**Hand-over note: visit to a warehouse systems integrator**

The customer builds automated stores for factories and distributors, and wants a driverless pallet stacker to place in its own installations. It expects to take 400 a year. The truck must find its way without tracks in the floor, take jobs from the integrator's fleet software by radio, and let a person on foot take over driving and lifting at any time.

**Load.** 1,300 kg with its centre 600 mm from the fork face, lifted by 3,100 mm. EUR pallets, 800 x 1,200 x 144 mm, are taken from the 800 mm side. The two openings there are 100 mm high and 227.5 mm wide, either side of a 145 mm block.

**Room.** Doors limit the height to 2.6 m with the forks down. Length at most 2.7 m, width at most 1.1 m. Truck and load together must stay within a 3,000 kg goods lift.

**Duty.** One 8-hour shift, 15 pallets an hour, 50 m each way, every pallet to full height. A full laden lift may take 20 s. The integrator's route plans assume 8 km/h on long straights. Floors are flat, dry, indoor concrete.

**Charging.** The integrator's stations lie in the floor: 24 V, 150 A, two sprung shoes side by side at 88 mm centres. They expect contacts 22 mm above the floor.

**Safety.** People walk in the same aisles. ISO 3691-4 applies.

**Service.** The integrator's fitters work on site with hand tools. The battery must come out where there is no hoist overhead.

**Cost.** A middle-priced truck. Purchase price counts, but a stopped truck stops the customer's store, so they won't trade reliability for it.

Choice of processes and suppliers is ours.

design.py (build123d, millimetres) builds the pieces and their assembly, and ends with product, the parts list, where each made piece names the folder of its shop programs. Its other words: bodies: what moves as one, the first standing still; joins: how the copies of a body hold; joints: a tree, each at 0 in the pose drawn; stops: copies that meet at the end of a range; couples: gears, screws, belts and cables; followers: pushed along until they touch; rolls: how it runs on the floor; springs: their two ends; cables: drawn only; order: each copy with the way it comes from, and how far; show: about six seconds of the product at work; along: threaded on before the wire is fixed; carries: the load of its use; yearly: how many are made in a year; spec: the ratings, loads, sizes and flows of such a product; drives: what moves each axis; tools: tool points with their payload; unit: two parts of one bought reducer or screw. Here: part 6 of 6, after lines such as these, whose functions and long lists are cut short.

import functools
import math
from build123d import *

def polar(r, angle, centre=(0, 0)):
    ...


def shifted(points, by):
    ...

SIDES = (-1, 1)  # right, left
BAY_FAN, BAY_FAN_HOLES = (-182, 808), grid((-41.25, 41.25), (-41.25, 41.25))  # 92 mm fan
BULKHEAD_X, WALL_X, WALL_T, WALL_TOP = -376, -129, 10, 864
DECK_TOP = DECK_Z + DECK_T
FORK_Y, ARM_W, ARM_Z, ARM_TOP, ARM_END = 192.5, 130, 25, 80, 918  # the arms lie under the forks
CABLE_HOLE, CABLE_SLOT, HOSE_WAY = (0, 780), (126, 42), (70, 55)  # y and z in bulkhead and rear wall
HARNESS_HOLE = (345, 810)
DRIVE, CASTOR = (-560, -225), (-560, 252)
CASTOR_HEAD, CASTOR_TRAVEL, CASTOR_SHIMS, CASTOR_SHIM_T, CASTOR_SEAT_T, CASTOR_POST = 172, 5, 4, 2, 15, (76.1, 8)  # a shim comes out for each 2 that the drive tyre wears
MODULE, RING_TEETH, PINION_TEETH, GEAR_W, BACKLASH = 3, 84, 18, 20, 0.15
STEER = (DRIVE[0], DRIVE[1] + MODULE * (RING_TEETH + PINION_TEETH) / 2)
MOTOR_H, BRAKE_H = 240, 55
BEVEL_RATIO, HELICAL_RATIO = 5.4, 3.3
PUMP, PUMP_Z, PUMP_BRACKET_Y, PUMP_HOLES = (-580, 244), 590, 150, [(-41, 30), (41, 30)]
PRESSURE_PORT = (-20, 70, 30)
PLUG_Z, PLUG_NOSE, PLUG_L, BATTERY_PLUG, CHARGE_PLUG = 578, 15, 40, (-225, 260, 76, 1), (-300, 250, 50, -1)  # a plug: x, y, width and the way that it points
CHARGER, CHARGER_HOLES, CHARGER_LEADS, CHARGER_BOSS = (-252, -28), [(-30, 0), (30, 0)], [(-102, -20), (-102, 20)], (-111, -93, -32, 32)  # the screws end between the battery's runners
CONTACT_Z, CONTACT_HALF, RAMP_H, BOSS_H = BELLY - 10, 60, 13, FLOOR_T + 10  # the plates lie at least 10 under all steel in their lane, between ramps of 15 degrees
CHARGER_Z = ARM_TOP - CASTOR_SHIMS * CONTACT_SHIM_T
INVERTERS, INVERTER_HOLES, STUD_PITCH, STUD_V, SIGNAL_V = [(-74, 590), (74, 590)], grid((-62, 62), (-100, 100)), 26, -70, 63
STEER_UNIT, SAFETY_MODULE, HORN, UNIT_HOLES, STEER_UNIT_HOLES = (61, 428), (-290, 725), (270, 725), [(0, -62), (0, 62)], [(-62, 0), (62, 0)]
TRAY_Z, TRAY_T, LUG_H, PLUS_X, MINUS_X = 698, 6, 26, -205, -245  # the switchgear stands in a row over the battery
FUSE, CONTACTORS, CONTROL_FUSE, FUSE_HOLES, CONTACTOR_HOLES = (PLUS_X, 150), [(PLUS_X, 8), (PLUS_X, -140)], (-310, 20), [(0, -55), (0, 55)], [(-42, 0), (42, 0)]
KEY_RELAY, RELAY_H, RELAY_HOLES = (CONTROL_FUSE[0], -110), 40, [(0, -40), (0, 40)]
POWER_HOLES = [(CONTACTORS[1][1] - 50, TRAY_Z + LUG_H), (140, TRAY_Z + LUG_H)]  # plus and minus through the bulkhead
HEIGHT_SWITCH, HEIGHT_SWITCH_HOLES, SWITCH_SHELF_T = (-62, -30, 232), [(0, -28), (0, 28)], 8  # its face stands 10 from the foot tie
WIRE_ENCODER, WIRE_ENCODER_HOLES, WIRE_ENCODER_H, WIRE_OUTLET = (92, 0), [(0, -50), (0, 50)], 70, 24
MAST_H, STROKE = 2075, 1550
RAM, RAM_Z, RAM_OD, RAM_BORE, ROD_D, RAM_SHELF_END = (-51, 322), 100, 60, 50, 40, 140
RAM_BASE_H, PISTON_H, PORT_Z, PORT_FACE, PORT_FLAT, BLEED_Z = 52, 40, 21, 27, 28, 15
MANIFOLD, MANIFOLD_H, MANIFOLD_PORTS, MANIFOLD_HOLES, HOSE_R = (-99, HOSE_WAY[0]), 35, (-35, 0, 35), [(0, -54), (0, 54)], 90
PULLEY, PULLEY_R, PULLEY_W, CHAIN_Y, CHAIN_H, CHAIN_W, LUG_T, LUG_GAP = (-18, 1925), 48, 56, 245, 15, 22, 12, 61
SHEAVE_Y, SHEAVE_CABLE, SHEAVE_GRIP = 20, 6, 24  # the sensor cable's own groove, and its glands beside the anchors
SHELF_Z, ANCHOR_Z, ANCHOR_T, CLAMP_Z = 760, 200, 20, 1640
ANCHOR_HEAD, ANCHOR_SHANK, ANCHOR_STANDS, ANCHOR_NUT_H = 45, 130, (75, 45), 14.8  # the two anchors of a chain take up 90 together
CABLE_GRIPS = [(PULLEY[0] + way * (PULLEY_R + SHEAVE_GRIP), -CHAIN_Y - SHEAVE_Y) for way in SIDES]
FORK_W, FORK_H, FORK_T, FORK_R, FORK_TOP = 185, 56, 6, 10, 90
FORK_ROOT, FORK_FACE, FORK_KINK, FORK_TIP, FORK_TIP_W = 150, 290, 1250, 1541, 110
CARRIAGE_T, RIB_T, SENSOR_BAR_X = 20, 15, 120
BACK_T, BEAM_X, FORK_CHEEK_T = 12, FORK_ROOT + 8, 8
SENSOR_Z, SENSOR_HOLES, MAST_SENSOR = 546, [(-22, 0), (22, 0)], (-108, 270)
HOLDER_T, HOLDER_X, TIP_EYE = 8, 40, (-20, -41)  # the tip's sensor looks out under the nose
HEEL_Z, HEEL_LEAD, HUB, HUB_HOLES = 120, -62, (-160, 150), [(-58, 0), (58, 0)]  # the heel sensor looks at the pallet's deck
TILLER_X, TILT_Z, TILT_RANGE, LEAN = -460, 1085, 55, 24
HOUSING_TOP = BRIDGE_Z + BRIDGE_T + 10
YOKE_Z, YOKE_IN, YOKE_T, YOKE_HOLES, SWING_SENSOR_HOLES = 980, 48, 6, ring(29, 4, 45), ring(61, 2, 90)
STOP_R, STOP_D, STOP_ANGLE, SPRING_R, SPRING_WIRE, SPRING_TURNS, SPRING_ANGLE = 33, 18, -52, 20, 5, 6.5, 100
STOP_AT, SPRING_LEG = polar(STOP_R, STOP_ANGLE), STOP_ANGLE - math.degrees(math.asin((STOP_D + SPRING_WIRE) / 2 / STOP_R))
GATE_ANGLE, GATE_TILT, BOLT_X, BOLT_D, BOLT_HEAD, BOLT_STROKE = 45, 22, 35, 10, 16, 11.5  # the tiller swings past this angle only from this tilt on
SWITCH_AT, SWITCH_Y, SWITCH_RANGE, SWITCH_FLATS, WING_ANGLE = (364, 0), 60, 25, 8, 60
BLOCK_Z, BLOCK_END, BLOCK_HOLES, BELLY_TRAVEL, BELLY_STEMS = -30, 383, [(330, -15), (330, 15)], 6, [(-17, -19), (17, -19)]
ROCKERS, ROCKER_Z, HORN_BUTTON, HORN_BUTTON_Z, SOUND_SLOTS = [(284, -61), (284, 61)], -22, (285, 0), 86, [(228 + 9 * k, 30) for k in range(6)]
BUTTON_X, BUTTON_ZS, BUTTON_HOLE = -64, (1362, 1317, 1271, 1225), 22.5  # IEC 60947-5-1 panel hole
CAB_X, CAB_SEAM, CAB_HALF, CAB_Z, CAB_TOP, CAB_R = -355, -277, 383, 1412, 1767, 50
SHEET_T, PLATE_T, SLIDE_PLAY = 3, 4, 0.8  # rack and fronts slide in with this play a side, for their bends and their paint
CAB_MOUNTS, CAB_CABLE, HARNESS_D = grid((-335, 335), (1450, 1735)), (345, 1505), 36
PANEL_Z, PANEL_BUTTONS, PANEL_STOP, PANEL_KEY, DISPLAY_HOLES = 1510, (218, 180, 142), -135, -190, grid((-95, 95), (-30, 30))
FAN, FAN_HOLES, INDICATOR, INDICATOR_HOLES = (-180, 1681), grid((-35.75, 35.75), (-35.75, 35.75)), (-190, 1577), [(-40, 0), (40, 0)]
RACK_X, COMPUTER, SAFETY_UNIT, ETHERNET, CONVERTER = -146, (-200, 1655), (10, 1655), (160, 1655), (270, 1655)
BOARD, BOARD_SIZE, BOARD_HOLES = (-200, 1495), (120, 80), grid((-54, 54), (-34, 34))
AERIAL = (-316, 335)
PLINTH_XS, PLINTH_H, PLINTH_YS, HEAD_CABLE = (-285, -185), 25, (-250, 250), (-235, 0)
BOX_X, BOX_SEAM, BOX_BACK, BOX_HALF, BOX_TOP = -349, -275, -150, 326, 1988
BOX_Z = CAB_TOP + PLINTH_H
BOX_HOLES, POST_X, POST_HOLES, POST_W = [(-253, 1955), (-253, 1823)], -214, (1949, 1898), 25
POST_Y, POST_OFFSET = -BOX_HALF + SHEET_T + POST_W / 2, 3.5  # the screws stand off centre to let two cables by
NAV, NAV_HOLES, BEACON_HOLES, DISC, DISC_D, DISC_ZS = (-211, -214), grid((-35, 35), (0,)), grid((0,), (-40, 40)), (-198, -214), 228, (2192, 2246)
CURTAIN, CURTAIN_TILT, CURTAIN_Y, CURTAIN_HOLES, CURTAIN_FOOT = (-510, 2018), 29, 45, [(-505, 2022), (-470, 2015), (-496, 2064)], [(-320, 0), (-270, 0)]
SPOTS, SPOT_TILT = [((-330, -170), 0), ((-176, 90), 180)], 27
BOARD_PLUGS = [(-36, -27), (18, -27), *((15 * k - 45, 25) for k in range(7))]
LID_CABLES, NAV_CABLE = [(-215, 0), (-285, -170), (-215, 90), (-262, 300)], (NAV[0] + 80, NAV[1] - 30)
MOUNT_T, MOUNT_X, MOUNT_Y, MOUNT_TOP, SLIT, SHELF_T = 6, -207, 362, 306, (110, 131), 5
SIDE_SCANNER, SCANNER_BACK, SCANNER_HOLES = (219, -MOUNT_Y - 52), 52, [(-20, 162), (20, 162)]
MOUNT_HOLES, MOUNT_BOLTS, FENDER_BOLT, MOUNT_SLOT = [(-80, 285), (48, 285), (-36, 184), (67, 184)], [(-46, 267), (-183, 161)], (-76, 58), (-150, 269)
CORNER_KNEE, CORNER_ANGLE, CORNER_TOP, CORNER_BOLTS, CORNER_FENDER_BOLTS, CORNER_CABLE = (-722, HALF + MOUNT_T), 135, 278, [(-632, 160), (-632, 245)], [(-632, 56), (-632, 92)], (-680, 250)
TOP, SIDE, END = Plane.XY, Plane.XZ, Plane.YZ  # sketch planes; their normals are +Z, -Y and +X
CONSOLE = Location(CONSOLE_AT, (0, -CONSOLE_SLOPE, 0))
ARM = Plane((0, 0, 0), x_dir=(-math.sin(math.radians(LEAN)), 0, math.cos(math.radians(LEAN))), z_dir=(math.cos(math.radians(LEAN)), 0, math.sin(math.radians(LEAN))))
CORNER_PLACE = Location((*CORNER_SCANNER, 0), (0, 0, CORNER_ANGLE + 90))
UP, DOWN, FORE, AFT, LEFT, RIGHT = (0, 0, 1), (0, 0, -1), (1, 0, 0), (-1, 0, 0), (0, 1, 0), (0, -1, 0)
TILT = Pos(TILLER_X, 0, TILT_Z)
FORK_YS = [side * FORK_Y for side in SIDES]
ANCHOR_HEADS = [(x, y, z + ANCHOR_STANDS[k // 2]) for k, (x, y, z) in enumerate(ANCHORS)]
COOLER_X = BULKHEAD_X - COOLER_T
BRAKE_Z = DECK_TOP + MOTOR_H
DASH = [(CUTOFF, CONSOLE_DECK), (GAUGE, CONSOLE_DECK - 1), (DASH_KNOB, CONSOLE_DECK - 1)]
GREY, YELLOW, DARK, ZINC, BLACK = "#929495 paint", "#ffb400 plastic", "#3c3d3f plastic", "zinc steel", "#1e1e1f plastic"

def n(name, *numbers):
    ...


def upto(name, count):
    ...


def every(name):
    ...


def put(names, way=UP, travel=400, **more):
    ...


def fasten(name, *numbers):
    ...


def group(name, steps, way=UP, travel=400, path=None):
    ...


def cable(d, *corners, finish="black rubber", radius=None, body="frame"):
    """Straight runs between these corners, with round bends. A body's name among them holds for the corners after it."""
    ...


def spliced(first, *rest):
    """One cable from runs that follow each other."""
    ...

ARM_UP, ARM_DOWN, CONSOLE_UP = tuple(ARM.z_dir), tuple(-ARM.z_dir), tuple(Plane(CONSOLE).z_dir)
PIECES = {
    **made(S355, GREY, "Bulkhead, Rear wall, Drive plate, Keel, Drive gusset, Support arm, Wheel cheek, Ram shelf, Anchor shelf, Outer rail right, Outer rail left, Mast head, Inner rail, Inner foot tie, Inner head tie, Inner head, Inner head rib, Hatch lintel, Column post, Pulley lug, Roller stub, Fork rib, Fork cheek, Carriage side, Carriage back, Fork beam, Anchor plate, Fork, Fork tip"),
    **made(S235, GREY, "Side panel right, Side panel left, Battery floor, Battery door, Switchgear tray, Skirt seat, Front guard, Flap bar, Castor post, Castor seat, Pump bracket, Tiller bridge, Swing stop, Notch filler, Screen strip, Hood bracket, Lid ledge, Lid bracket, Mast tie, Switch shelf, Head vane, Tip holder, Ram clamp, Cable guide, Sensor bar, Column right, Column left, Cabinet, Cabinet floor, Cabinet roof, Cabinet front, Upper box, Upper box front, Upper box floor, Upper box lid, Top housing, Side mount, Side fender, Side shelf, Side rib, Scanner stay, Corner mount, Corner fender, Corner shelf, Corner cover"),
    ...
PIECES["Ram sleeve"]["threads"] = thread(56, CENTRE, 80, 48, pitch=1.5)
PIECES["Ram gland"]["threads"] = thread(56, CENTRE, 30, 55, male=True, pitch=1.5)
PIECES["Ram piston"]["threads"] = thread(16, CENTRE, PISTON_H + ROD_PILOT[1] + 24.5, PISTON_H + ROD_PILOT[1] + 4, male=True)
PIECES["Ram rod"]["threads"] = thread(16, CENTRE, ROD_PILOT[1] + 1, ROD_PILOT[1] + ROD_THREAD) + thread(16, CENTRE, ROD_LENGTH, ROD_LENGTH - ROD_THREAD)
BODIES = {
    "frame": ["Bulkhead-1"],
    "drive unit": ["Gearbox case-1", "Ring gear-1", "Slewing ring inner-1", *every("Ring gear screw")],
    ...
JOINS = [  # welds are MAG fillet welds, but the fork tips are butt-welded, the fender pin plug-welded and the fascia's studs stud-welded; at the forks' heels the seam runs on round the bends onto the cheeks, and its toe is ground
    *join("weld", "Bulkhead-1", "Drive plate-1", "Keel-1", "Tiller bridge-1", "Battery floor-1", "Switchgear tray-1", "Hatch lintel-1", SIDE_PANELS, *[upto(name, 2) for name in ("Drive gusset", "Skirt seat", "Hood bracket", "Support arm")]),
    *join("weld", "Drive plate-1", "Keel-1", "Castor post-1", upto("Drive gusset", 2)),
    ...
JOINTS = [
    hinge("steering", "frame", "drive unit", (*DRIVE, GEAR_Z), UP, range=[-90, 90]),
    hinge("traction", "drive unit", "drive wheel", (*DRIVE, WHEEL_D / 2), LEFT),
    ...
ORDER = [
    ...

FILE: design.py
    # Battery and covers go on last, as they come off first for service
    put("Battery-1", LEFT, 760), *fasten("Battery screw"), put("Battery plug-1", LEFT, 30), {"put": ["Charge plug-1"], "path": [[0, -20, 0], [0, 0, 70], [0, 110, 0], [0, 0, 330]]}, put("Battery door-1", LEFT, 60), *fasten("Door screw"),
    *group("hood", [
        put("Hood-1"), put(["Running lamp right-1", "Running lamp left-1"], AFT, 60), put(["Lamp bezel right-1", "Lamp bezel left-1"], AFT, 60), put(upto("Console spacer", 2), UP, 100),
        *group("console", [put("Console-1"), put(["Cut-off stop button-1", "Battery gauge-1", "Slow travel switch-1"], CONSOLE_UP, 80), put(n("Button nut", 14, 15, 16), [-v for v in CONSOLE_UP], 80)], CONSOLE_UP, 100)], AFT, 480),
    put(n("Cover washer", 1, 2), AFT, 30), *fasten("Hood screw"), put(n("Cover washer", 3, 4), CONSOLE_UP, 30), *fasten("Console screw"), put("Flap-1", AFT, 150), put(n("Cover washer", 5, 6), AFT, 30), *fasten("Flap screw"),
    put("Battery lid-1", UP, 150), put("Lid handle-1", UP, 60), put(n("Cover washer", 7, 8, 9, 10), UP, 50), put(every("Lid screw"), UP, 60),
]


def over_pulley(y):
    """Up to a pulley of the inner mast and round it."""
    x, z = PULLEY
    return ["inner mast", (x - PULLEY_R, y, z + PULLEY_R), (x + PULLEY_R, y, z + PULLEY_R), "carriage"]


def up_column(side, x, dy, dz):
    """From the battery bay through the rear wall, up inside a column and into the cabinet."""
    y, z = side * HARNESS_HOLE[0] + dy, HARNESS_HOLE[1] + dz
    return [(-250, y, z), (x, y, z), (x, y, CAB_CABLE[1] + dz)]


def past_bulkhead(y, z):
    """Through the bulkhead's slot toward the battery."""
    return [(BULKHEAD_X - 45, y, z), (BULKHEAD_X + 60, y, z)]


def to_head(x, y):
    """Through the cabinet's roof into the upper box."""
    return [(HEAD_CABLE[0] + x, y, CAB_TOP - 35), (HEAD_CABLE[0] + x, y, BOX_Z + 40)]


def up_post(dy, low, high):
    """Up the laser's post, past its screws and out through the disc."""
    return [(POST_X - 4.5, POST_Y + dy, BOX_Z + low), (POST_X - 4.5, POST_Y + dy, BOX_TOP), (POST_X, POST_Y + dy, BOX_TOP + 100), (POST_X, POST_Y + dy, DISC_ZS[0] + high)]


def stud(inverter, k, dy=0, dz=0):
    """An inverter's studs from right to left: plus, three phases, minus."""
    y, z = INVERTERS[inverter]
    return LUG_X, y + STUD_PITCH * (k - 2) + dy, z + STUD_V + dz


def plug(inverter, column, row, stand=30):
    """Into the inverter's signal plug from the front, in five columns and three rows; read backward to leave it."""
    y, z = INVERTERS[inverter]
    return [(COOLER_X - 68 - x, y + 12 * column, z + SIGNAL_V + 9 * row) for x in (stand, 0)]


def steerer(dy, dz, stand=30):
    """Into the steering controller."""
    return [(COOLER_X - 48 - x, STEER_UNIT[0] + dy, STEER_UNIT[1] + dz) for x in (stand, 0)]


def module(k, row, stand=30, dy=0):
    """Out of the safety drive module, whose plugs count from the middle of the truck."""
    return [(BULKHEAD_X - 60 - x, SAFETY_MODULE[0] + 36 - 24 * k + dy, SAFETY_MODULE[1] + 30 * row) for x in (0, stand)]


def from_battery(x, z=PLUG_Z, reach=60):
    """Out of the battery plug, and round the end of the switchgear tray."""
    y = BATTERY_PLUG[1] + PLUG_L
    return [(x, y, z), (x, y + reach, z), (x, y + reach, LUG_Z)]


def from_dash(k):
    """From a control on the console down through the hood."""
    point, z = DASH[k]
    return [(CONSOLE * Pos(*point, height)).position for height in (z - 40, -60)]


def into(unit, depth, dy, dz, stand=30):
    """Into the face of a unit in the cabinet."""
    return [(RACK_X - depth - stand, unit[0] + dy, unit[1] + dz), (RACK_X - depth, unit[0] + dy, unit[1] + dz)]


def safety(k, row):
    return into(SAFETY_UNIT, 106, 32 * (k // 2) - 54 + 12 * (k % 2), 38 * row, 26)


def network(k):
    return into(ETHERNET, 70, 22 * (k % 2) - 11, 20 * (k // 2) - 30, 45)


def board(k):
    return into(BOARD, 10.6, -BOARD_PLUGS[k][0], BOARD_PLUGS[k][1], 40 + 5 * k)


def hub(k):
    """Down into a socket of the carriage's sensor hub, counted from the right."""
    return [(BEAM_X - 9, HUB[0] - 33 + 22 * k, HUB[1] + z) for z in (40, 23)]


def from_tip(side):
    """From a tip's sensor back through the fork, clipped into its outer bend, and up behind the fork beam."""
    y, eye = side * (FORK_Y + FORK_W / 2 - FORK_T - 5), (side * FORK_Y + TIP_EYE[0], FORK_TOP + TIP_EYE[1])
    z = FORK_TOP - FORK_T - 6.5
    return [(FORK_KINK + HOLDER_X - 24, *eye), (FORK_KINK - 20, *eye), (FORK_KINK - 100, y, z), (FORK_ROOT - 14, y, z)]


def raised(point, z):
    return (*point[:2], z)


def in_arm(*point):
    return TILT.position + ARM.from_local_coords(point)


RED, ORANGE = "#b02020 plastic", "#e07010 plastic"
LUG_X, LUG_Z, HOSE_X = COOLER_X - 66, TRAY_Z + LUG_H, WALL_X - 6 + HOSE_R
CORNER_PLUG = (CORNER_PLACE * Pos(-34, 15, 252)).position

# Rails
#   24 V power: battery, 350 A plug, 350 A main fuse, two 400 A contactors in series; 95 mm2, which carries 380 A. Driving, lifting and steering at their ratings take 325 A,
#     and the controllers' peaks of 800 A together last seconds. Feeds both inverters, and the steering controller through its 30 A fuse.
#   24 V key: from the main fuse through a 2 A fuse and the key switch to the key relay's coil; 2 W. With the key off nothing draws from the battery, and its plug pulls by hand through the door.
#   24 V control: from the main fuse through a 10 A fuse and one pole of the key relay to the DC converter; 117 W. Feeds computer, safety controller, network switch, display and signal board.
#   24 V safety: through the second 10 A fuse and the key relay's other pole to the safety drive module; 135 W. Feeds brake and contactor coils, and the controllers' logic, which precharges them before the contactors close.
#   24 V charge: the contacts under the floor through the charge plug to the battery's charge input, which is dead away from the station; 35 mm2, 150 A. Both poles of every rail are isolated from the frame.
#   24 V lamps: the signal board's fuse, 3 A.
# Drivers and inputs
#   The computer commands the drives and reads their sensors by CAN: to the traction inverter, on to the pump inverter, on to the steering controller.
#   Traction motor: traction inverter, three 50 mm2 phases. Its temperature sensor, bay fan, tiller head with rockers and horn button, tilt encoder, gauge and right lamp: that inverter's plug.
#   Pump motor: pump inverter, three 35 mm2 phases. Lowering valve, pressure sensor, lift height encoder, mast sensor, sensor hub, horn, slow travel switch and left lamp: that inverter's plug.
#   Both tip sensors, the heel sensor and the pallet sensor: the hub on the carriage. The tips see that pocket or rack place is free, the heel that the pallet is home, the pallet sensor its load.
#   Lowering ends when the pressure falls under the empty carriage's or the height stops changing: the forks have hung up. The horn sounds before the truck moves off.
#   Steering motor with its encoder, and the tiller's angle encoder: steering controller.
#   Stop buttons and both safety scanners: safety controller. A safety bus joins it to the safety drive module, which takes the cut-off, the speed encoder, the steering encoder's second channel
#     and both channels of the height switch.
#   The module trips above these speeds: 2.5 m/s driverless with the drive end leading; 1.65 m/s (6 km/h) on the tiller; 1.2 m/s with the forks leading or steered past 15 degrees; 0.3 m/s once the height switch is open.
#   The brake's 32 N m give 570 N m at the wheel: 5.0 kN, or 18.6 % of the laden truck's weight. With the drive end leading the castor's spring leaves that wheel 7.6 kN.
#   The module feeds the brake and each contactor's coil, reads their mirror contacts, and holds the torque-off lines that run with the CAN link; it hands the speed on to the traction inverter.
#   A scanner's warning field brakes with the motor. A stop drops the brake, the torque-off lines and both contactors; with either contactor open the motors are dead and the lowering valve is shut. A welded contact bars the restart.
#   Navigation laser, obstacle sensor, radio unit: network switch, with their supply in the same sheath. Aerials and display: computer.
#   Beacon, spots, indicators and cabinet fans: signal board, on the safety controller's orders.
CABLES = [
    *[cable(CHAIN_H, raised(fixed, fixed[2] + ANCHOR_HEAD), *over_pulley(fixed[1]), raised(moving, moving[2] + ANCHOR_HEAD), finish="blackened steel", radius=PULLEY_R) for fixed, moving in zip(ANCHOR_HEADS, ANCHOR_HEADS[2:])],
    cable(1, (WIRE_ENCODER[0] + WIRE_OUTLET, 0, RAM_Z + WIRE_ENCODER_H + 10), "carriage", (WIRE_ENCODER[0] + WIRE_OUTLET, 0, ANCHOR_Z), finish="steel"),
    # Hoses EN 857 2SC DN 10, with 50 of straight at each ferrule
    cable(16, (PUMP[0], HOSE_WAY[0], PUMP_Z), (PUMP[0], *HOSE_WAY), (HOSE_X, *HOSE_WAY), (HOSE_X, HOSE_WAY[0], 330), (*MANIFOLD, 600), (*MANIFOLD, SHELF_Z - MANIFOLD_H - 20), radius=HOSE_R),
    *[cable(16, (MANIFOLD[0], y, SHELF_Z - MANIFOLD_H - 20), (MANIFOLD[0], y, 600), (RAM[0], y, 330), (RAM[0], y, RAM_Z + PORT_Z), (RAM[0], side * (RAM[1] - PORT_FACE - 42), RAM_Z + PORT_Z), radius=HOSE_R)
      for side, y in zip(SIDES, (MANIFOLD[1] + MANIFOLD_PORTS[0], MANIFOLD[1] + MANIFOLD_PORTS[2]))],
    # Power; the two short links on the tray are copper bars
    cable(17, *from_battery(PLUS_X), (PLUS_X, FUSE[1] + 36, LUG_Z), finish=RED, radius=54),
    *[cable(17, (PLUS_X, y0, LUG_Z), (PLUS_X, y1, LUG_Z), finish=RED) for y0, y1 in ((FUSE[1] - 36, CONTACTORS[0][1] + 60), (CONTACTORS[0][1] - 60, CONTACTORS[1][1] + 60))],
    cable(17, (PLUS_X - 12, *POWER_HOLES[0]), (LUG_X, *POWER_HOLES[0]), stud(0, 0, POWER_HOLES[0][0] - stud(0, 0)[1]), stud(0, 0, -8), finish=RED, radius=54),
    cable(17, *from_battery(MINUS_X), (MINUS_X, *POWER_HOLES[1]), (LUG_X, *POWER_HOLES[1]), stud(1, 4, 84), stud(1, 4, 8), radius=54),
    cable(17, stud(0, 0, dz=8), stud(0, 0, dz=68), stud(1, 0, dz=68), stud(1, 0, dz=8), finish=RED, radius=54),
    cable(17, stud(0, 4, dz=8), *[(LUG_X - 26, *stud(k, 4, dz=76)[1:]) for k in (0, 1)], stud(1, 4, dz=8), radius=54),
    *[cable(12, stud(0, k, dz=-8), raised(stud(0, k), 492 - 20 * k), (DRIVE[0] + 44, DRIVE[1] + 84, 492 - 20 * k), finish=ORANGE, radius=38) for k in (1, 2, 3)],
    *[cable(10, (LUG_X - 10, *stud(1, k)[1:]), (14 * k - 548, 84 + 14 * k, stud(1, k)[2]), (14 * k - 548, 84 + 14 * k, 734 + 14 * k), (PUMP[0] + 18, PUMP[1] - 85, 734 + 14 * k), finish=ORANGE) for k in (1, 2, 3)],
    *[cable(10, (x, y, CHARGER_Z + BOSS_H), (x, y, z), (CHARGE_PLUG[0] + dx, 120, PLUG_Z), (CHARGE_PLUG[0] + dx, CHARGE_PLUG[1] - PLUG_L, PLUG_Z), finish=finish) for (x, y), z, dx, finish in zip(shifted(CHARGER_LEADS, CHARGER), (615, 590), (12, -12), (RED, "black rubber"))],
    cable(5, (PLUS_X - 6, FUSE[1] - 30, LUG_Z), (MINUS_X, FUSE[1] - 30, LUG_Z), (-265, CONTROL_FUSE[1] + 35, TRAY_Z + 13), (CONTROL_FUSE[0] + 16, CONTROL_FUSE[1] + 35, TRAY_Z + 13), finish=RED),
    cable(5, *from_battery(BATTERY_PLUG[0], reach=40), (-270, 240, TRAY_Z + 6), (-345, 180, TRAY_Z + 6), (-352, CONTROL_FUSE[1] + 35, TRAY_Z + 13), (CONTROL_FUSE[0] - 16, CONTROL_FUSE[1] + 35, TRAY_Z + 13)),
    cable(6, stud(1, 0, dz=-8), *steerer(-35, 25, 36), finish=RED),
    cable(6, stud(0, 4, dz=-8), *steerer(-40, -25, 36)),
    cable(10, *steerer(-25, 0, COOLER_X - 48 - STEER[0])[::-1], (STEER[0], STEER[1] + 38, STEER_UNIT[1])),
    # The three fused cores to the key relay, and the key's loop from there
    cable(8, (CONTROL_FUSE[0], CONTROL_FUSE[1] - 25, TRAY_Z + 20), (CONTROL_FUSE[0], CONTROL_FUSE[1] - 25, TRAY_Z + 50), (KEY_RELAY[0], KEY_RELAY[1] + 45, TRAY_Z + 50), (KEY_RELAY[0], KEY_RELAY[1] + 29, TRAY_Z + 28), finish=RED, radius=26),
    cable(4, (KEY_RELAY[0] + 10, KEY_RELAY[1] - 15, TRAY_Z + RELAY_H), (KEY_RELAY[0] + 10, KEY_RELAY[1] - 15, 826), (-290, 290, 828), *up_column(1, -80, -4, 12), (-200, 341, 1517), (-262, 300, 1480), (-262, PANEL_KEY, 1480), (-275, PANEL_KEY, PANEL_Z), (CAB_X + 40, PANEL_KEY, PANEL_Z)),
    # Safety drive module: brake, speed encoder, steering encoder, cut-off, torque-off, its supply, the height switch and the two contactors
    cable(5, *module(3, -1), (-474, -275, BRAKE_Z + 32), (*polar(74, -25, DRIVE), BRAKE_Z + 32)),
    cable(5, *module(2, -1, 45), (*polar(60, -45, DRIVE), BRAKE_Z + BRAKE_H + 18), (*polar(29, -45, DRIVE), BRAKE_Z + BRAKE_H + 18)),
    cable(5, *module(1, -1, 45), (-510, -200, 720), (*STEER, 720), (*STEER, DECK_TOP + 245)),
    cable(5, *module(3, 1, 60), *from_dash(0)[::-1]),
    cable(7, *module(0, -1, 40), (-486, -170, 680), *plug(0, -2, 0, 40)),
    cable(6, *module(1, 1, 42), (-470, -44, 766), *past_bulkhead(-44, 766)[:1], (-345, -44, 766), (KEY_RELAY[0] - 8, KEY_RELAY[1] - 15, 772), (KEY_RELAY[0] - 8, KEY_RELAY[1] - 15, TRAY_Z + RELAY_H)),
    cable(5, *module(0, 0, 58), (-496, -66, 742), *past_bulkhead(-34, 774), *up_column(-1, -80, 1, -2)[:2], (-80, -344, 770), (-108, -320, 690), (-108, -320, HEIGHT_SWITCH[2] + 110), (-115, -70, HEIGHT_SWITCH[2] + 20),
          (-115, HEIGHT_SWITCH[1], HEIGHT_SWITCH[2] + 20), (HEIGHT_SWITCH[0] - 39, HEIGHT_SWITCH[1], HEIGHT_SWITCH[2] + 20)),
    *[cable(4, *module(0, 1, 22 + 7 * k, dy), (-460 - 4 * k, y, z), *past_bulkhead(y, z), (x, centre, z + 8), (x, centre, TRAY_Z + 50)) for k, ((x, centre), dy, y, z) in enumerate(zip(CONTACTORS, (4, -4), (-52, -56), (772, 778)))],
    # Drive compartment
    cable(7, *plug(0, 2, -1)[::-1], *plug(1, -2, -1)),
    cable(7, *plug(1, -1, -1, 52)[::-1], *steerer(-10, 25, 72)),
    cable(4, *plug(0, -1, -1, 40)[::-1], (-505, -135, 600), (DRIVE[0] + 20, -135, 560), (DRIVE[0] + 20, -135, DECK_TOP + 110)),
    cable(4, *plug(0, -1, 1, 20)[::-1], (-440, -110, 745), (-415, -110, BAY_FAN[1] - 20), (BULKHEAD_X - 12, -110, BAY_FAN[1] - 20), (BULKHEAD_X - 12, BAY_FAN[0] + 46, BAY_FAN[1] - 20)),
    cable(4, *plug(0, 0, 0, 55)[::-1], *from_dash(1)[::-1]),
    cable(5, *plug(1, 2, -1, 24)[::-1], (-472, PUMP[1] + 25, 680), (-472, PUMP[1] + 25, PUMP_Z + 48)),

    cable(4, *plug(1, 1, -1, 34)[::-1], (-490, 345, 668), (-520, 350, PUMP_Z + 30), (PUMP[0] + PRESSURE_PORT[0] + 9, 342, PUMP_Z + 30)),
    cable(5, *plug(1, 0, 0, 70)[::-1], (PUMP[0], 110, 762), (PUMP[0], PUMP[1] - 85, 762)),
    cable(4, *plug(1, 2, 1, 18)[::-1], (-465, 190, HORN[1]), (-410, 205, HORN[1]), (BULKHEAD_X - 31, HORN[0] - 45, HORN[1])),
    cable(4, *plug(1, 1, 0, 42)[::-1], *from_dash(2)[::-1]),
    cable(4, (TILLER_X - 35, 0, 745), (TILLER_X - 65, 0, 745), (-520, 5, 520), *steerer(-25, -25, 60)),
    *[cable(4, (-731, side * 230, 788), (-690, side * 230, 788), (-660, side * 322, 770), (-530, side * 322, 730), (-500, side * 250, 705), *plug(k, 2 * side, 1 - k, 48)) for k, side in enumerate(SIDES)],
    # Tiller
    cable(7, "tiller arm", in_arm(340, 18, 4), in_arm(300, 20, 14), in_arm(50, 20, 14), "tiller yoke", (TILLER_X + 36, -20, TILT_Z + 12), (TILLER_X + 35, -20, TILT_Z - 48),
          (TILLER_X, 2.3, YOKE_Z + 30), (TILLER_X, 2.3, HOUSING_TOP), "frame", (TILLER_X, 2.3, 690), *plug(0, 2, 0, 45)),
    cable(4, "tiller yoke", (TILLER_X + 23, -41, TILT_Z), (TILLER_X + 35, -38, TILT_Z), (TILLER_X + 35, -28, TILT_Z - 46), (TILLER_X, -3.7, YOKE_Z + 26), (TILLER_X, -3.7, HOUSING_TOP), "frame", (TILLER_X, -3.7, 704), *plug(0, 2, 1, 24)),
    *[cable(3, "tiller arm", in_arm(x, y, ROCKER_Z + 24), in_arm(x, y, 22), in_arm(350, y / 4, 30), in_arm(350, y / 4, 14)) for x, y in ROCKERS],
    cable(3, "tiller arm", in_arm(HORN_BUTTON[0] + 10, 0, HORN_BUTTON_Z - 32), in_arm(350, 0, 42), in_arm(350, 0, 14)),
    # Lift sensors: along the ram shelf to the height encoder, an energy chain to the inner mast, and over the right pulley from gland to gland
    cable(6, *plug(1, 0, 1, 24)[::-1], (-470, 54, 772), *past_bulkhead(54, 772), *up_column(1, -92, -10, -10)[:2], (-92, 335, 700), (-110, 190, 600), (-110, 190, RAM_Z + 4), (12, 150, RAM_Z + 4), (12, 20, RAM_Z + 20), (WIRE_ENCODER[0] - 39, 20, RAM_Z + 20)),
    cable(6, *plug(1, -1, 1, 24)[::-1], (-470, 46, 790), *past_bulkhead(46, 790), *up_column(-1, -104, 12, 2)[:2], (-104, -290, 835), (-92, -225, 835), (-92, -225, 900)),
    {"d": 22, "finish": BLACK, "through": [["frame", [-92, -225, 900], list(UP)], ["frame", [-92, -225, 1150], list(UP)], ["inner mast", [-27, MAST_SENSOR[0], MAST_SENSOR[1] + 24], list(DOWN)]]},
    spliced(cable(SHEAVE_CABLE, *plug(1, -2, 1, 24)[::-1], (-470, 43, 780), *past_bulkhead(43, 780), *up_column(-1, -92, 8, -10)[:2], (-92, -337, SHELF_Z - 45), (*CABLE_GRIPS[0], SHELF_Z - 45), (*CABLE_GRIPS[0], SHELF_Z + 60)),
            cable(SHEAVE_CABLE, (*CABLE_GRIPS[0], SHELF_Z + 60), *over_pulley(CABLE_GRIPS[0][1]), (*CABLE_GRIPS[1], ANCHOR_Z + 50), radius=PULLEY_R),
            cable(SHEAVE_CABLE, "carriage", (*CABLE_GRIPS[1], ANCHOR_Z + 50), (*CABLE_GRIPS[1], HUB[1]), (100, HUB[0] - 33, HUB[1]), (BEAM_X - 18, HUB[0] - 33, HUB[1]))),
    # On the carriage: both tip sensors, the heel sensor and the pallet sensor to the hub
    cable(4, "carriage", *from_tip(-1), (FORK_ROOT - 14, -274, hub(0)[0][2]), *hub(0)),
    cable(4, "carriage", *from_tip(1), (FORK_ROOT - 14, 274, hub(2)[0][2] + 5), (BEAM_X - 5, 200, hub(2)[0][2] + 5), raised(hub(2)[0], hub(2)[0][2] + 5), hub(2)[1]),
    cable(4, "carriage", (BEAM_X + 28, -30, HEEL_Z), (BEAM_X + 28, HEEL_LEAD, HEEL_Z), (BEAM_X - 16, HEEL_LEAD, HEEL_Z), (BEAM_X - 16, HEEL_LEAD - 12, hub(3)[0][2]), *hub(3), radius=13),
    cable(4, "carriage", *hub(1)[::-1], (62, -135, hub(1)[0][2]), (62, -135, 300), (SENSOR_BAR_X + 14, -80, 420), (SENSOR_BAR_X + 14, -80, SENSOR_Z), (SENSOR_BAR_X + 14, -30, SENSOR_Z)),
    # Up the columns: supply, safety bus, CAN, scanners, buttons
    cable(9, (KEY_RELAY[0], KEY_RELAY[1] + 12, TRAY_Z + RELAY_H), (KEY_RELAY[0], KEY_RELAY[1] + 12, 812), (-290, 300, 816), *up_column(1, -90, 8, 6), (-250, 335, 1511), (-250, 290, 1600), *into(CONVERTER, 60, 12, -30)),
    cable(7, *module(2, 1, 52), (-482, -46, 780), *past_bulkhead(-46, 780), *up_column(-1, -90, -8, 5), (-290, -345, 1510), (-290, -90, 1693), *safety(0, 1)),
    cable(6, *plug(0, 1, 1, 24)[::-1], (-470, -42, 792), *past_bulkhead(-42, 792), *up_column(-1, -100, 2, 10), (-260, -343, 1515), (-255, -300, 1620), *into(COMPUTER, 70, -66, -20)),
    cable(7, CORNER_PLUG, CORNER_PLUG + Vector(30, 30, 0), (CORNER_CABLE[0], 450, CORNER_CABLE[1]), (CORNER_CABLE[0], 82, CORNER_CABLE[1]), (-596, 72, CORNER_CABLE[1]), (-596, 72, 480), (-600, 35, 600), (-540, 54, 784),
          *past_bulkhead(54, 784), *up_column(1, -102, 8, -7), (-275, 335, 1498), (-275, 70, 1570), *safety(6, -1)),
    cable(7, (SIDE_SCANNER[0] - 34, -414, 252), (160, -412, 252), (135, -411, MOUNT_TOP - 5), (-95, -411, MOUNT_TOP - 5), (-122, -432, MOUNT_SLOT[1] + 10), (MOUNT_SLOT[0], -428, MOUNT_SLOT[1]), (MOUNT_SLOT[0], -360, MOUNT_SLOT[1]), (-200, -353, 400), (-200, -353, 803),
          *up_column(-1, -100, -8, -7)[1:], (-280, -335, 1498), (-280, -80, 1570), *safety(0, -1)),
    *[cable(6, (BUTTON_X - 10, side * 366, BUTTON_ZS[-1]), (-112, side * 366, BUTTON_ZS[-1]), (-108, side * 340, 1440), (-108, side * 340, CAB_CABLE[1] - 8), (-296, side * 325, CAB_CABLE[1] - 8), (-296, side * 70, 1590), *safety(k, -1)) for side, k in ((-1, 1), (1, 5))],
    *[cable(4, (BUTTON_X, side * 366, upper - 10), (BUTTON_X, side * 366, lower + 10)) for side in SIDES for upper, lower in zip(BUTTON_ZS, BUTTON_ZS[1:])],
    # Cabinet
    cable(6, *into(CONVERTER, 60, -12, 30, 85)[::-1], (-291, -130, 1685), *into(COMPUTER, 70, 78, 30)),
    cable(6, *into(CONVERTER, 60, 12, 30, 72)[::-1], (-278, 100, 1705), *safety(7, 1)),
    cable(5, *into(CONVERTER, 60, -12, 0, 60)[::-1], (-266, 210, 1640), *into(ETHERNET, 84, 0, -44)),
    cable(6, *into(CONVERTER, 60, -12, -30, 55)[::-1], (-261, 230, 1530), (-230, -100, 1470), *board(0)),
    cable(6, *safety(2, -1)[::-1], (-265, -100, 1540), *board(1)),
    cable(5, *network(0)[::-1], (-285, -100, 1640), *into(COMPUTER, 70, 66, -20)),
    cable(5, *network(1)[::-1], (-278, 110, 1660), *safety(6, 1)),
    cable(6, (CAB_X + 34, -50, PANEL_Z + 20), (-290, -50, PANEL_Z + 20), (-270, -146, 1590), *into(COMPUTER, 70, 54, -40)),
    *[cable(4, (CAB_X + 40, y, PANEL_Z), (-290 + 4 * k, y, PANEL_Z), (-286 + 4 * k, y / 4, 1570), *safety(3 + (y > 0), -1)) for k, y in enumerate((*PANEL_BUTTONS, PANEL_STOP))],
    *[cable(3, (AERIAL[0], side * AERIAL[1], CAB_TOP - 8), (AERIAL[0], side * AERIAL[1], 1735), (-300, COMPUTER[0] + side * 30, 1715), *into(COMPUTER, 70, side * 30, 45)) for side in SIDES],
    *[cable(4, (FAN[0], side * (CAB_HALF - 26), FAN[1]), (FAN[0], side * 330, FAN[1]), (-200, side * 330, 1560), (-200 - 5 * k, side * 290, 1545), *board(k)) for side, k in ((-1, 2), (1, 3))],
    *[cable(4, (INDICATOR[0], side * (CAB_HALF - 8), INDICATOR[1]), (INDICATOR[0], side * 345, INDICATOR[1]), (-200 - 5 * k, side * 290, 1530), *board(k)) for side, k in ((-1, 4), (1, 5))],
    # Sensor head
    cable(5, *board(6)[::-1], (-232, -85, 1560), (-232, -85, 1720), *to_head(-10, -9), (LID_CABLES[1][0], LID_CABLES[1][1], 1930), (*LID_CABLES[1], 2022), (SPOTS[0][0][0] + 14, SPOTS[0][0][1], 2022)),
    cable(5, *board(7)[::-1], (-239, -85, 1560), (-239, -85, 1720), *to_head(-10, 9), (*LID_CABLES[2], 1930), (*LID_CABLES[2], 2008), (SPOTS[1][0][0] - 15, SPOTS[1][0][1], 2008)),
    cable(5, *board(8)[::-1], (-246, -85, 1560), (-246, -85, 1720), *to_head(0, -12), *up_post(2.7, 40, 32), (*NAV, DISC_ZS[0] + 32), (*NAV, DISC_ZS[0] + 9)),
    cable(5, *network(7)[::-1], (-275, 120, 1725), *to_head(0, 12), *up_post(-2.7, 32, 26), (NAV[0] + 75, NAV[1] - 55, DISC_ZS[0] + 26), (*NAV_CABLE, DISC_ZS[0] + 32),
          (*NAV_CABLE, DISC_ZS[1] + PLATE_T + 16), (NAV[0] + 64, NAV_CABLE[1], DISC_ZS[1] + PLATE_T + 16)),
    cable(6, *network(6)[::-1], (-268, 110, 1725), *to_head(11, 0), (*LID_CABLES[0], 1930), (*LID_CABLES[0], 2012), (-400, 0, 2002), (CURTAIN[0] + 75, 0, CURTAIN[1] - 13)),
    cable(6, *network(5)[::-1], (-282, 110, 1725), *to_head(0, 0), (*LID_CABLES[3], 1900), (*LID_CABLES[3], 2248)),
]

product = {
    "name": "Automated pallet stacker robot (driverless high-lift truck)",
    "yearly": 400,
    "pieces": PIECES,
    "bodies": BODIES,
    "joins": JOINS,
    "joints": JOINTS,
    "stops": [
        *[{"joint": "lift", "at": z, "between": pair} for z, pair in ((0, ["Ram piston-1", "Ram base-1"]), (STROKE, ["Ram piston-1", "Ram gland-1"]))],
        *[{"joint": "castor spring", "at": z, "between": ["Castor stem-1", "Castor plate-1"]} for z in (0, CASTOR_TRAVEL)],
        *[{"joint": "tiller swing", "at": angle, "between": ["Swing pin-1", stop]} for angle, stop in ((90, "Swing stop-1"), (-90, "Swing stop-2"))],
        *[{"joint": "tiller tilt", "at": angle, "between": ["Tiller lever-1", "Tilt stop-1"]} for angle in (0, TILT_RANGE)],
        {"joint": "gate bolt", "at": BOLT_STROKE, "between": ["Gate bolt-1", "Gate bolt body-1"]},
        *[{"joint": "travel switch", "at": side * SWITCH_RANGE, "between": ["Travel sensor-1", "Switch block-1"]} for side in SIDES],
        *[{"joint": "belly button", "at": x, "between": ["Belly button-1", "Switch block-1"]} for x in (0, BELLY_TRAVEL)],
    ],
    "followers": [{"joint": "gate bolt", "between": ["Gate bolt-1", "Tiller lever-1"], "toward": 1}],
    "couples": [
        {"follows": "steering pinion", "drive": "steering", "ratio": -RING_TEETH / PINION_TEETH, "between": ["Steering pinion-1", "Ring gear-1"]},
        {"follows": "layshaft", "drive": "traction", "ratio": BEVEL_RATIO, "between": ["Gearbox layshaft-1", "Gearbox output-1"], "unit": True},
        {"follows": "traction rotor", "drive": "layshaft", "ratio": -HELICAL_RATIO, "between": ["Gearbox input-1", "Gearbox layshaft-1"], "unit": True},
        {"follows": "carriage", "drive": "lift", "ratio": 1, "cable": True},  # two leaf chains over the pulleys
    ],
    "springs": [{"copy": "Tiller spring-1", "from": ["tiller yoke", list(TILT.position + SIDE.from_local_coords((*polar(SPRING_R + 14, SPRING_LEG), -40.5)))], "to": ["tiller arm", list(TILT.position + SIDE.from_local_coords(polar(SPRING_R + 1, SPRING_ANGLE)))]}],
    "drives": [
        {"joint": "traction", "by": ["Traction motor-1", "Traction rotor-1"], "rated": 122, "peak": 400, "speed": 1245, "brake": True, "with": "steering"},
        {"joint": "steering", "by": ["Steering motor-1", "Steering output-1"], "rated": 200, "peak": 400, "speed": 75},
        {"joint": "lift", "by": ["Ram tube-1", "Ram piston-1"], "rated": 30800, "peak": 35000, "speed": 86, "brake": True},  # two rods of 40 at 123 and 140 bar take 3.9 l; the brake is the check valve
    ],
    "tools": [{"on": f"Fork-{k}", "at": [FORK_FACE + 600, y - math.copysign(65, y), FORK_TOP], "payload_kg": 650} for k, y in enumerate(FORK_YS, 1)],
    "carries": [{"on": upto("Fork", 2), "newtons": 12750}],
    "rolls": {"along": list(FORE), "wheels": [["traction", "Drive tyre-1"], ["castor wheel", "Castor wheel-1"], ["load wheel 1", "Load wheel-1"], ["load wheel 2", "Load wheel-2"]], "driven_by": "traction"},
    "cables": CABLES,
    "order": ORDER,
    "show": [
        {"move": {"steering": 45}, "seconds": 0.6}, {"move": {"steering": 0}, "seconds": 0.6},
        {"move": {"traction": 540}, "seconds": 1.4},
        {"move": {"lift": STROKE}, "seconds": 2}, {"move": {"lift": 0}, "seconds": 1.4},
        {"move": {"traction": 0}, "seconds": 1},
    ],
    "spec": {"size": [2393, 965, 2356], "grams": 1410000, "volts": 24, "run_hours": 8, "loads": [{"in": f"Ram tube-{k}", "bar": 140} for k in (1, 2)]},
}
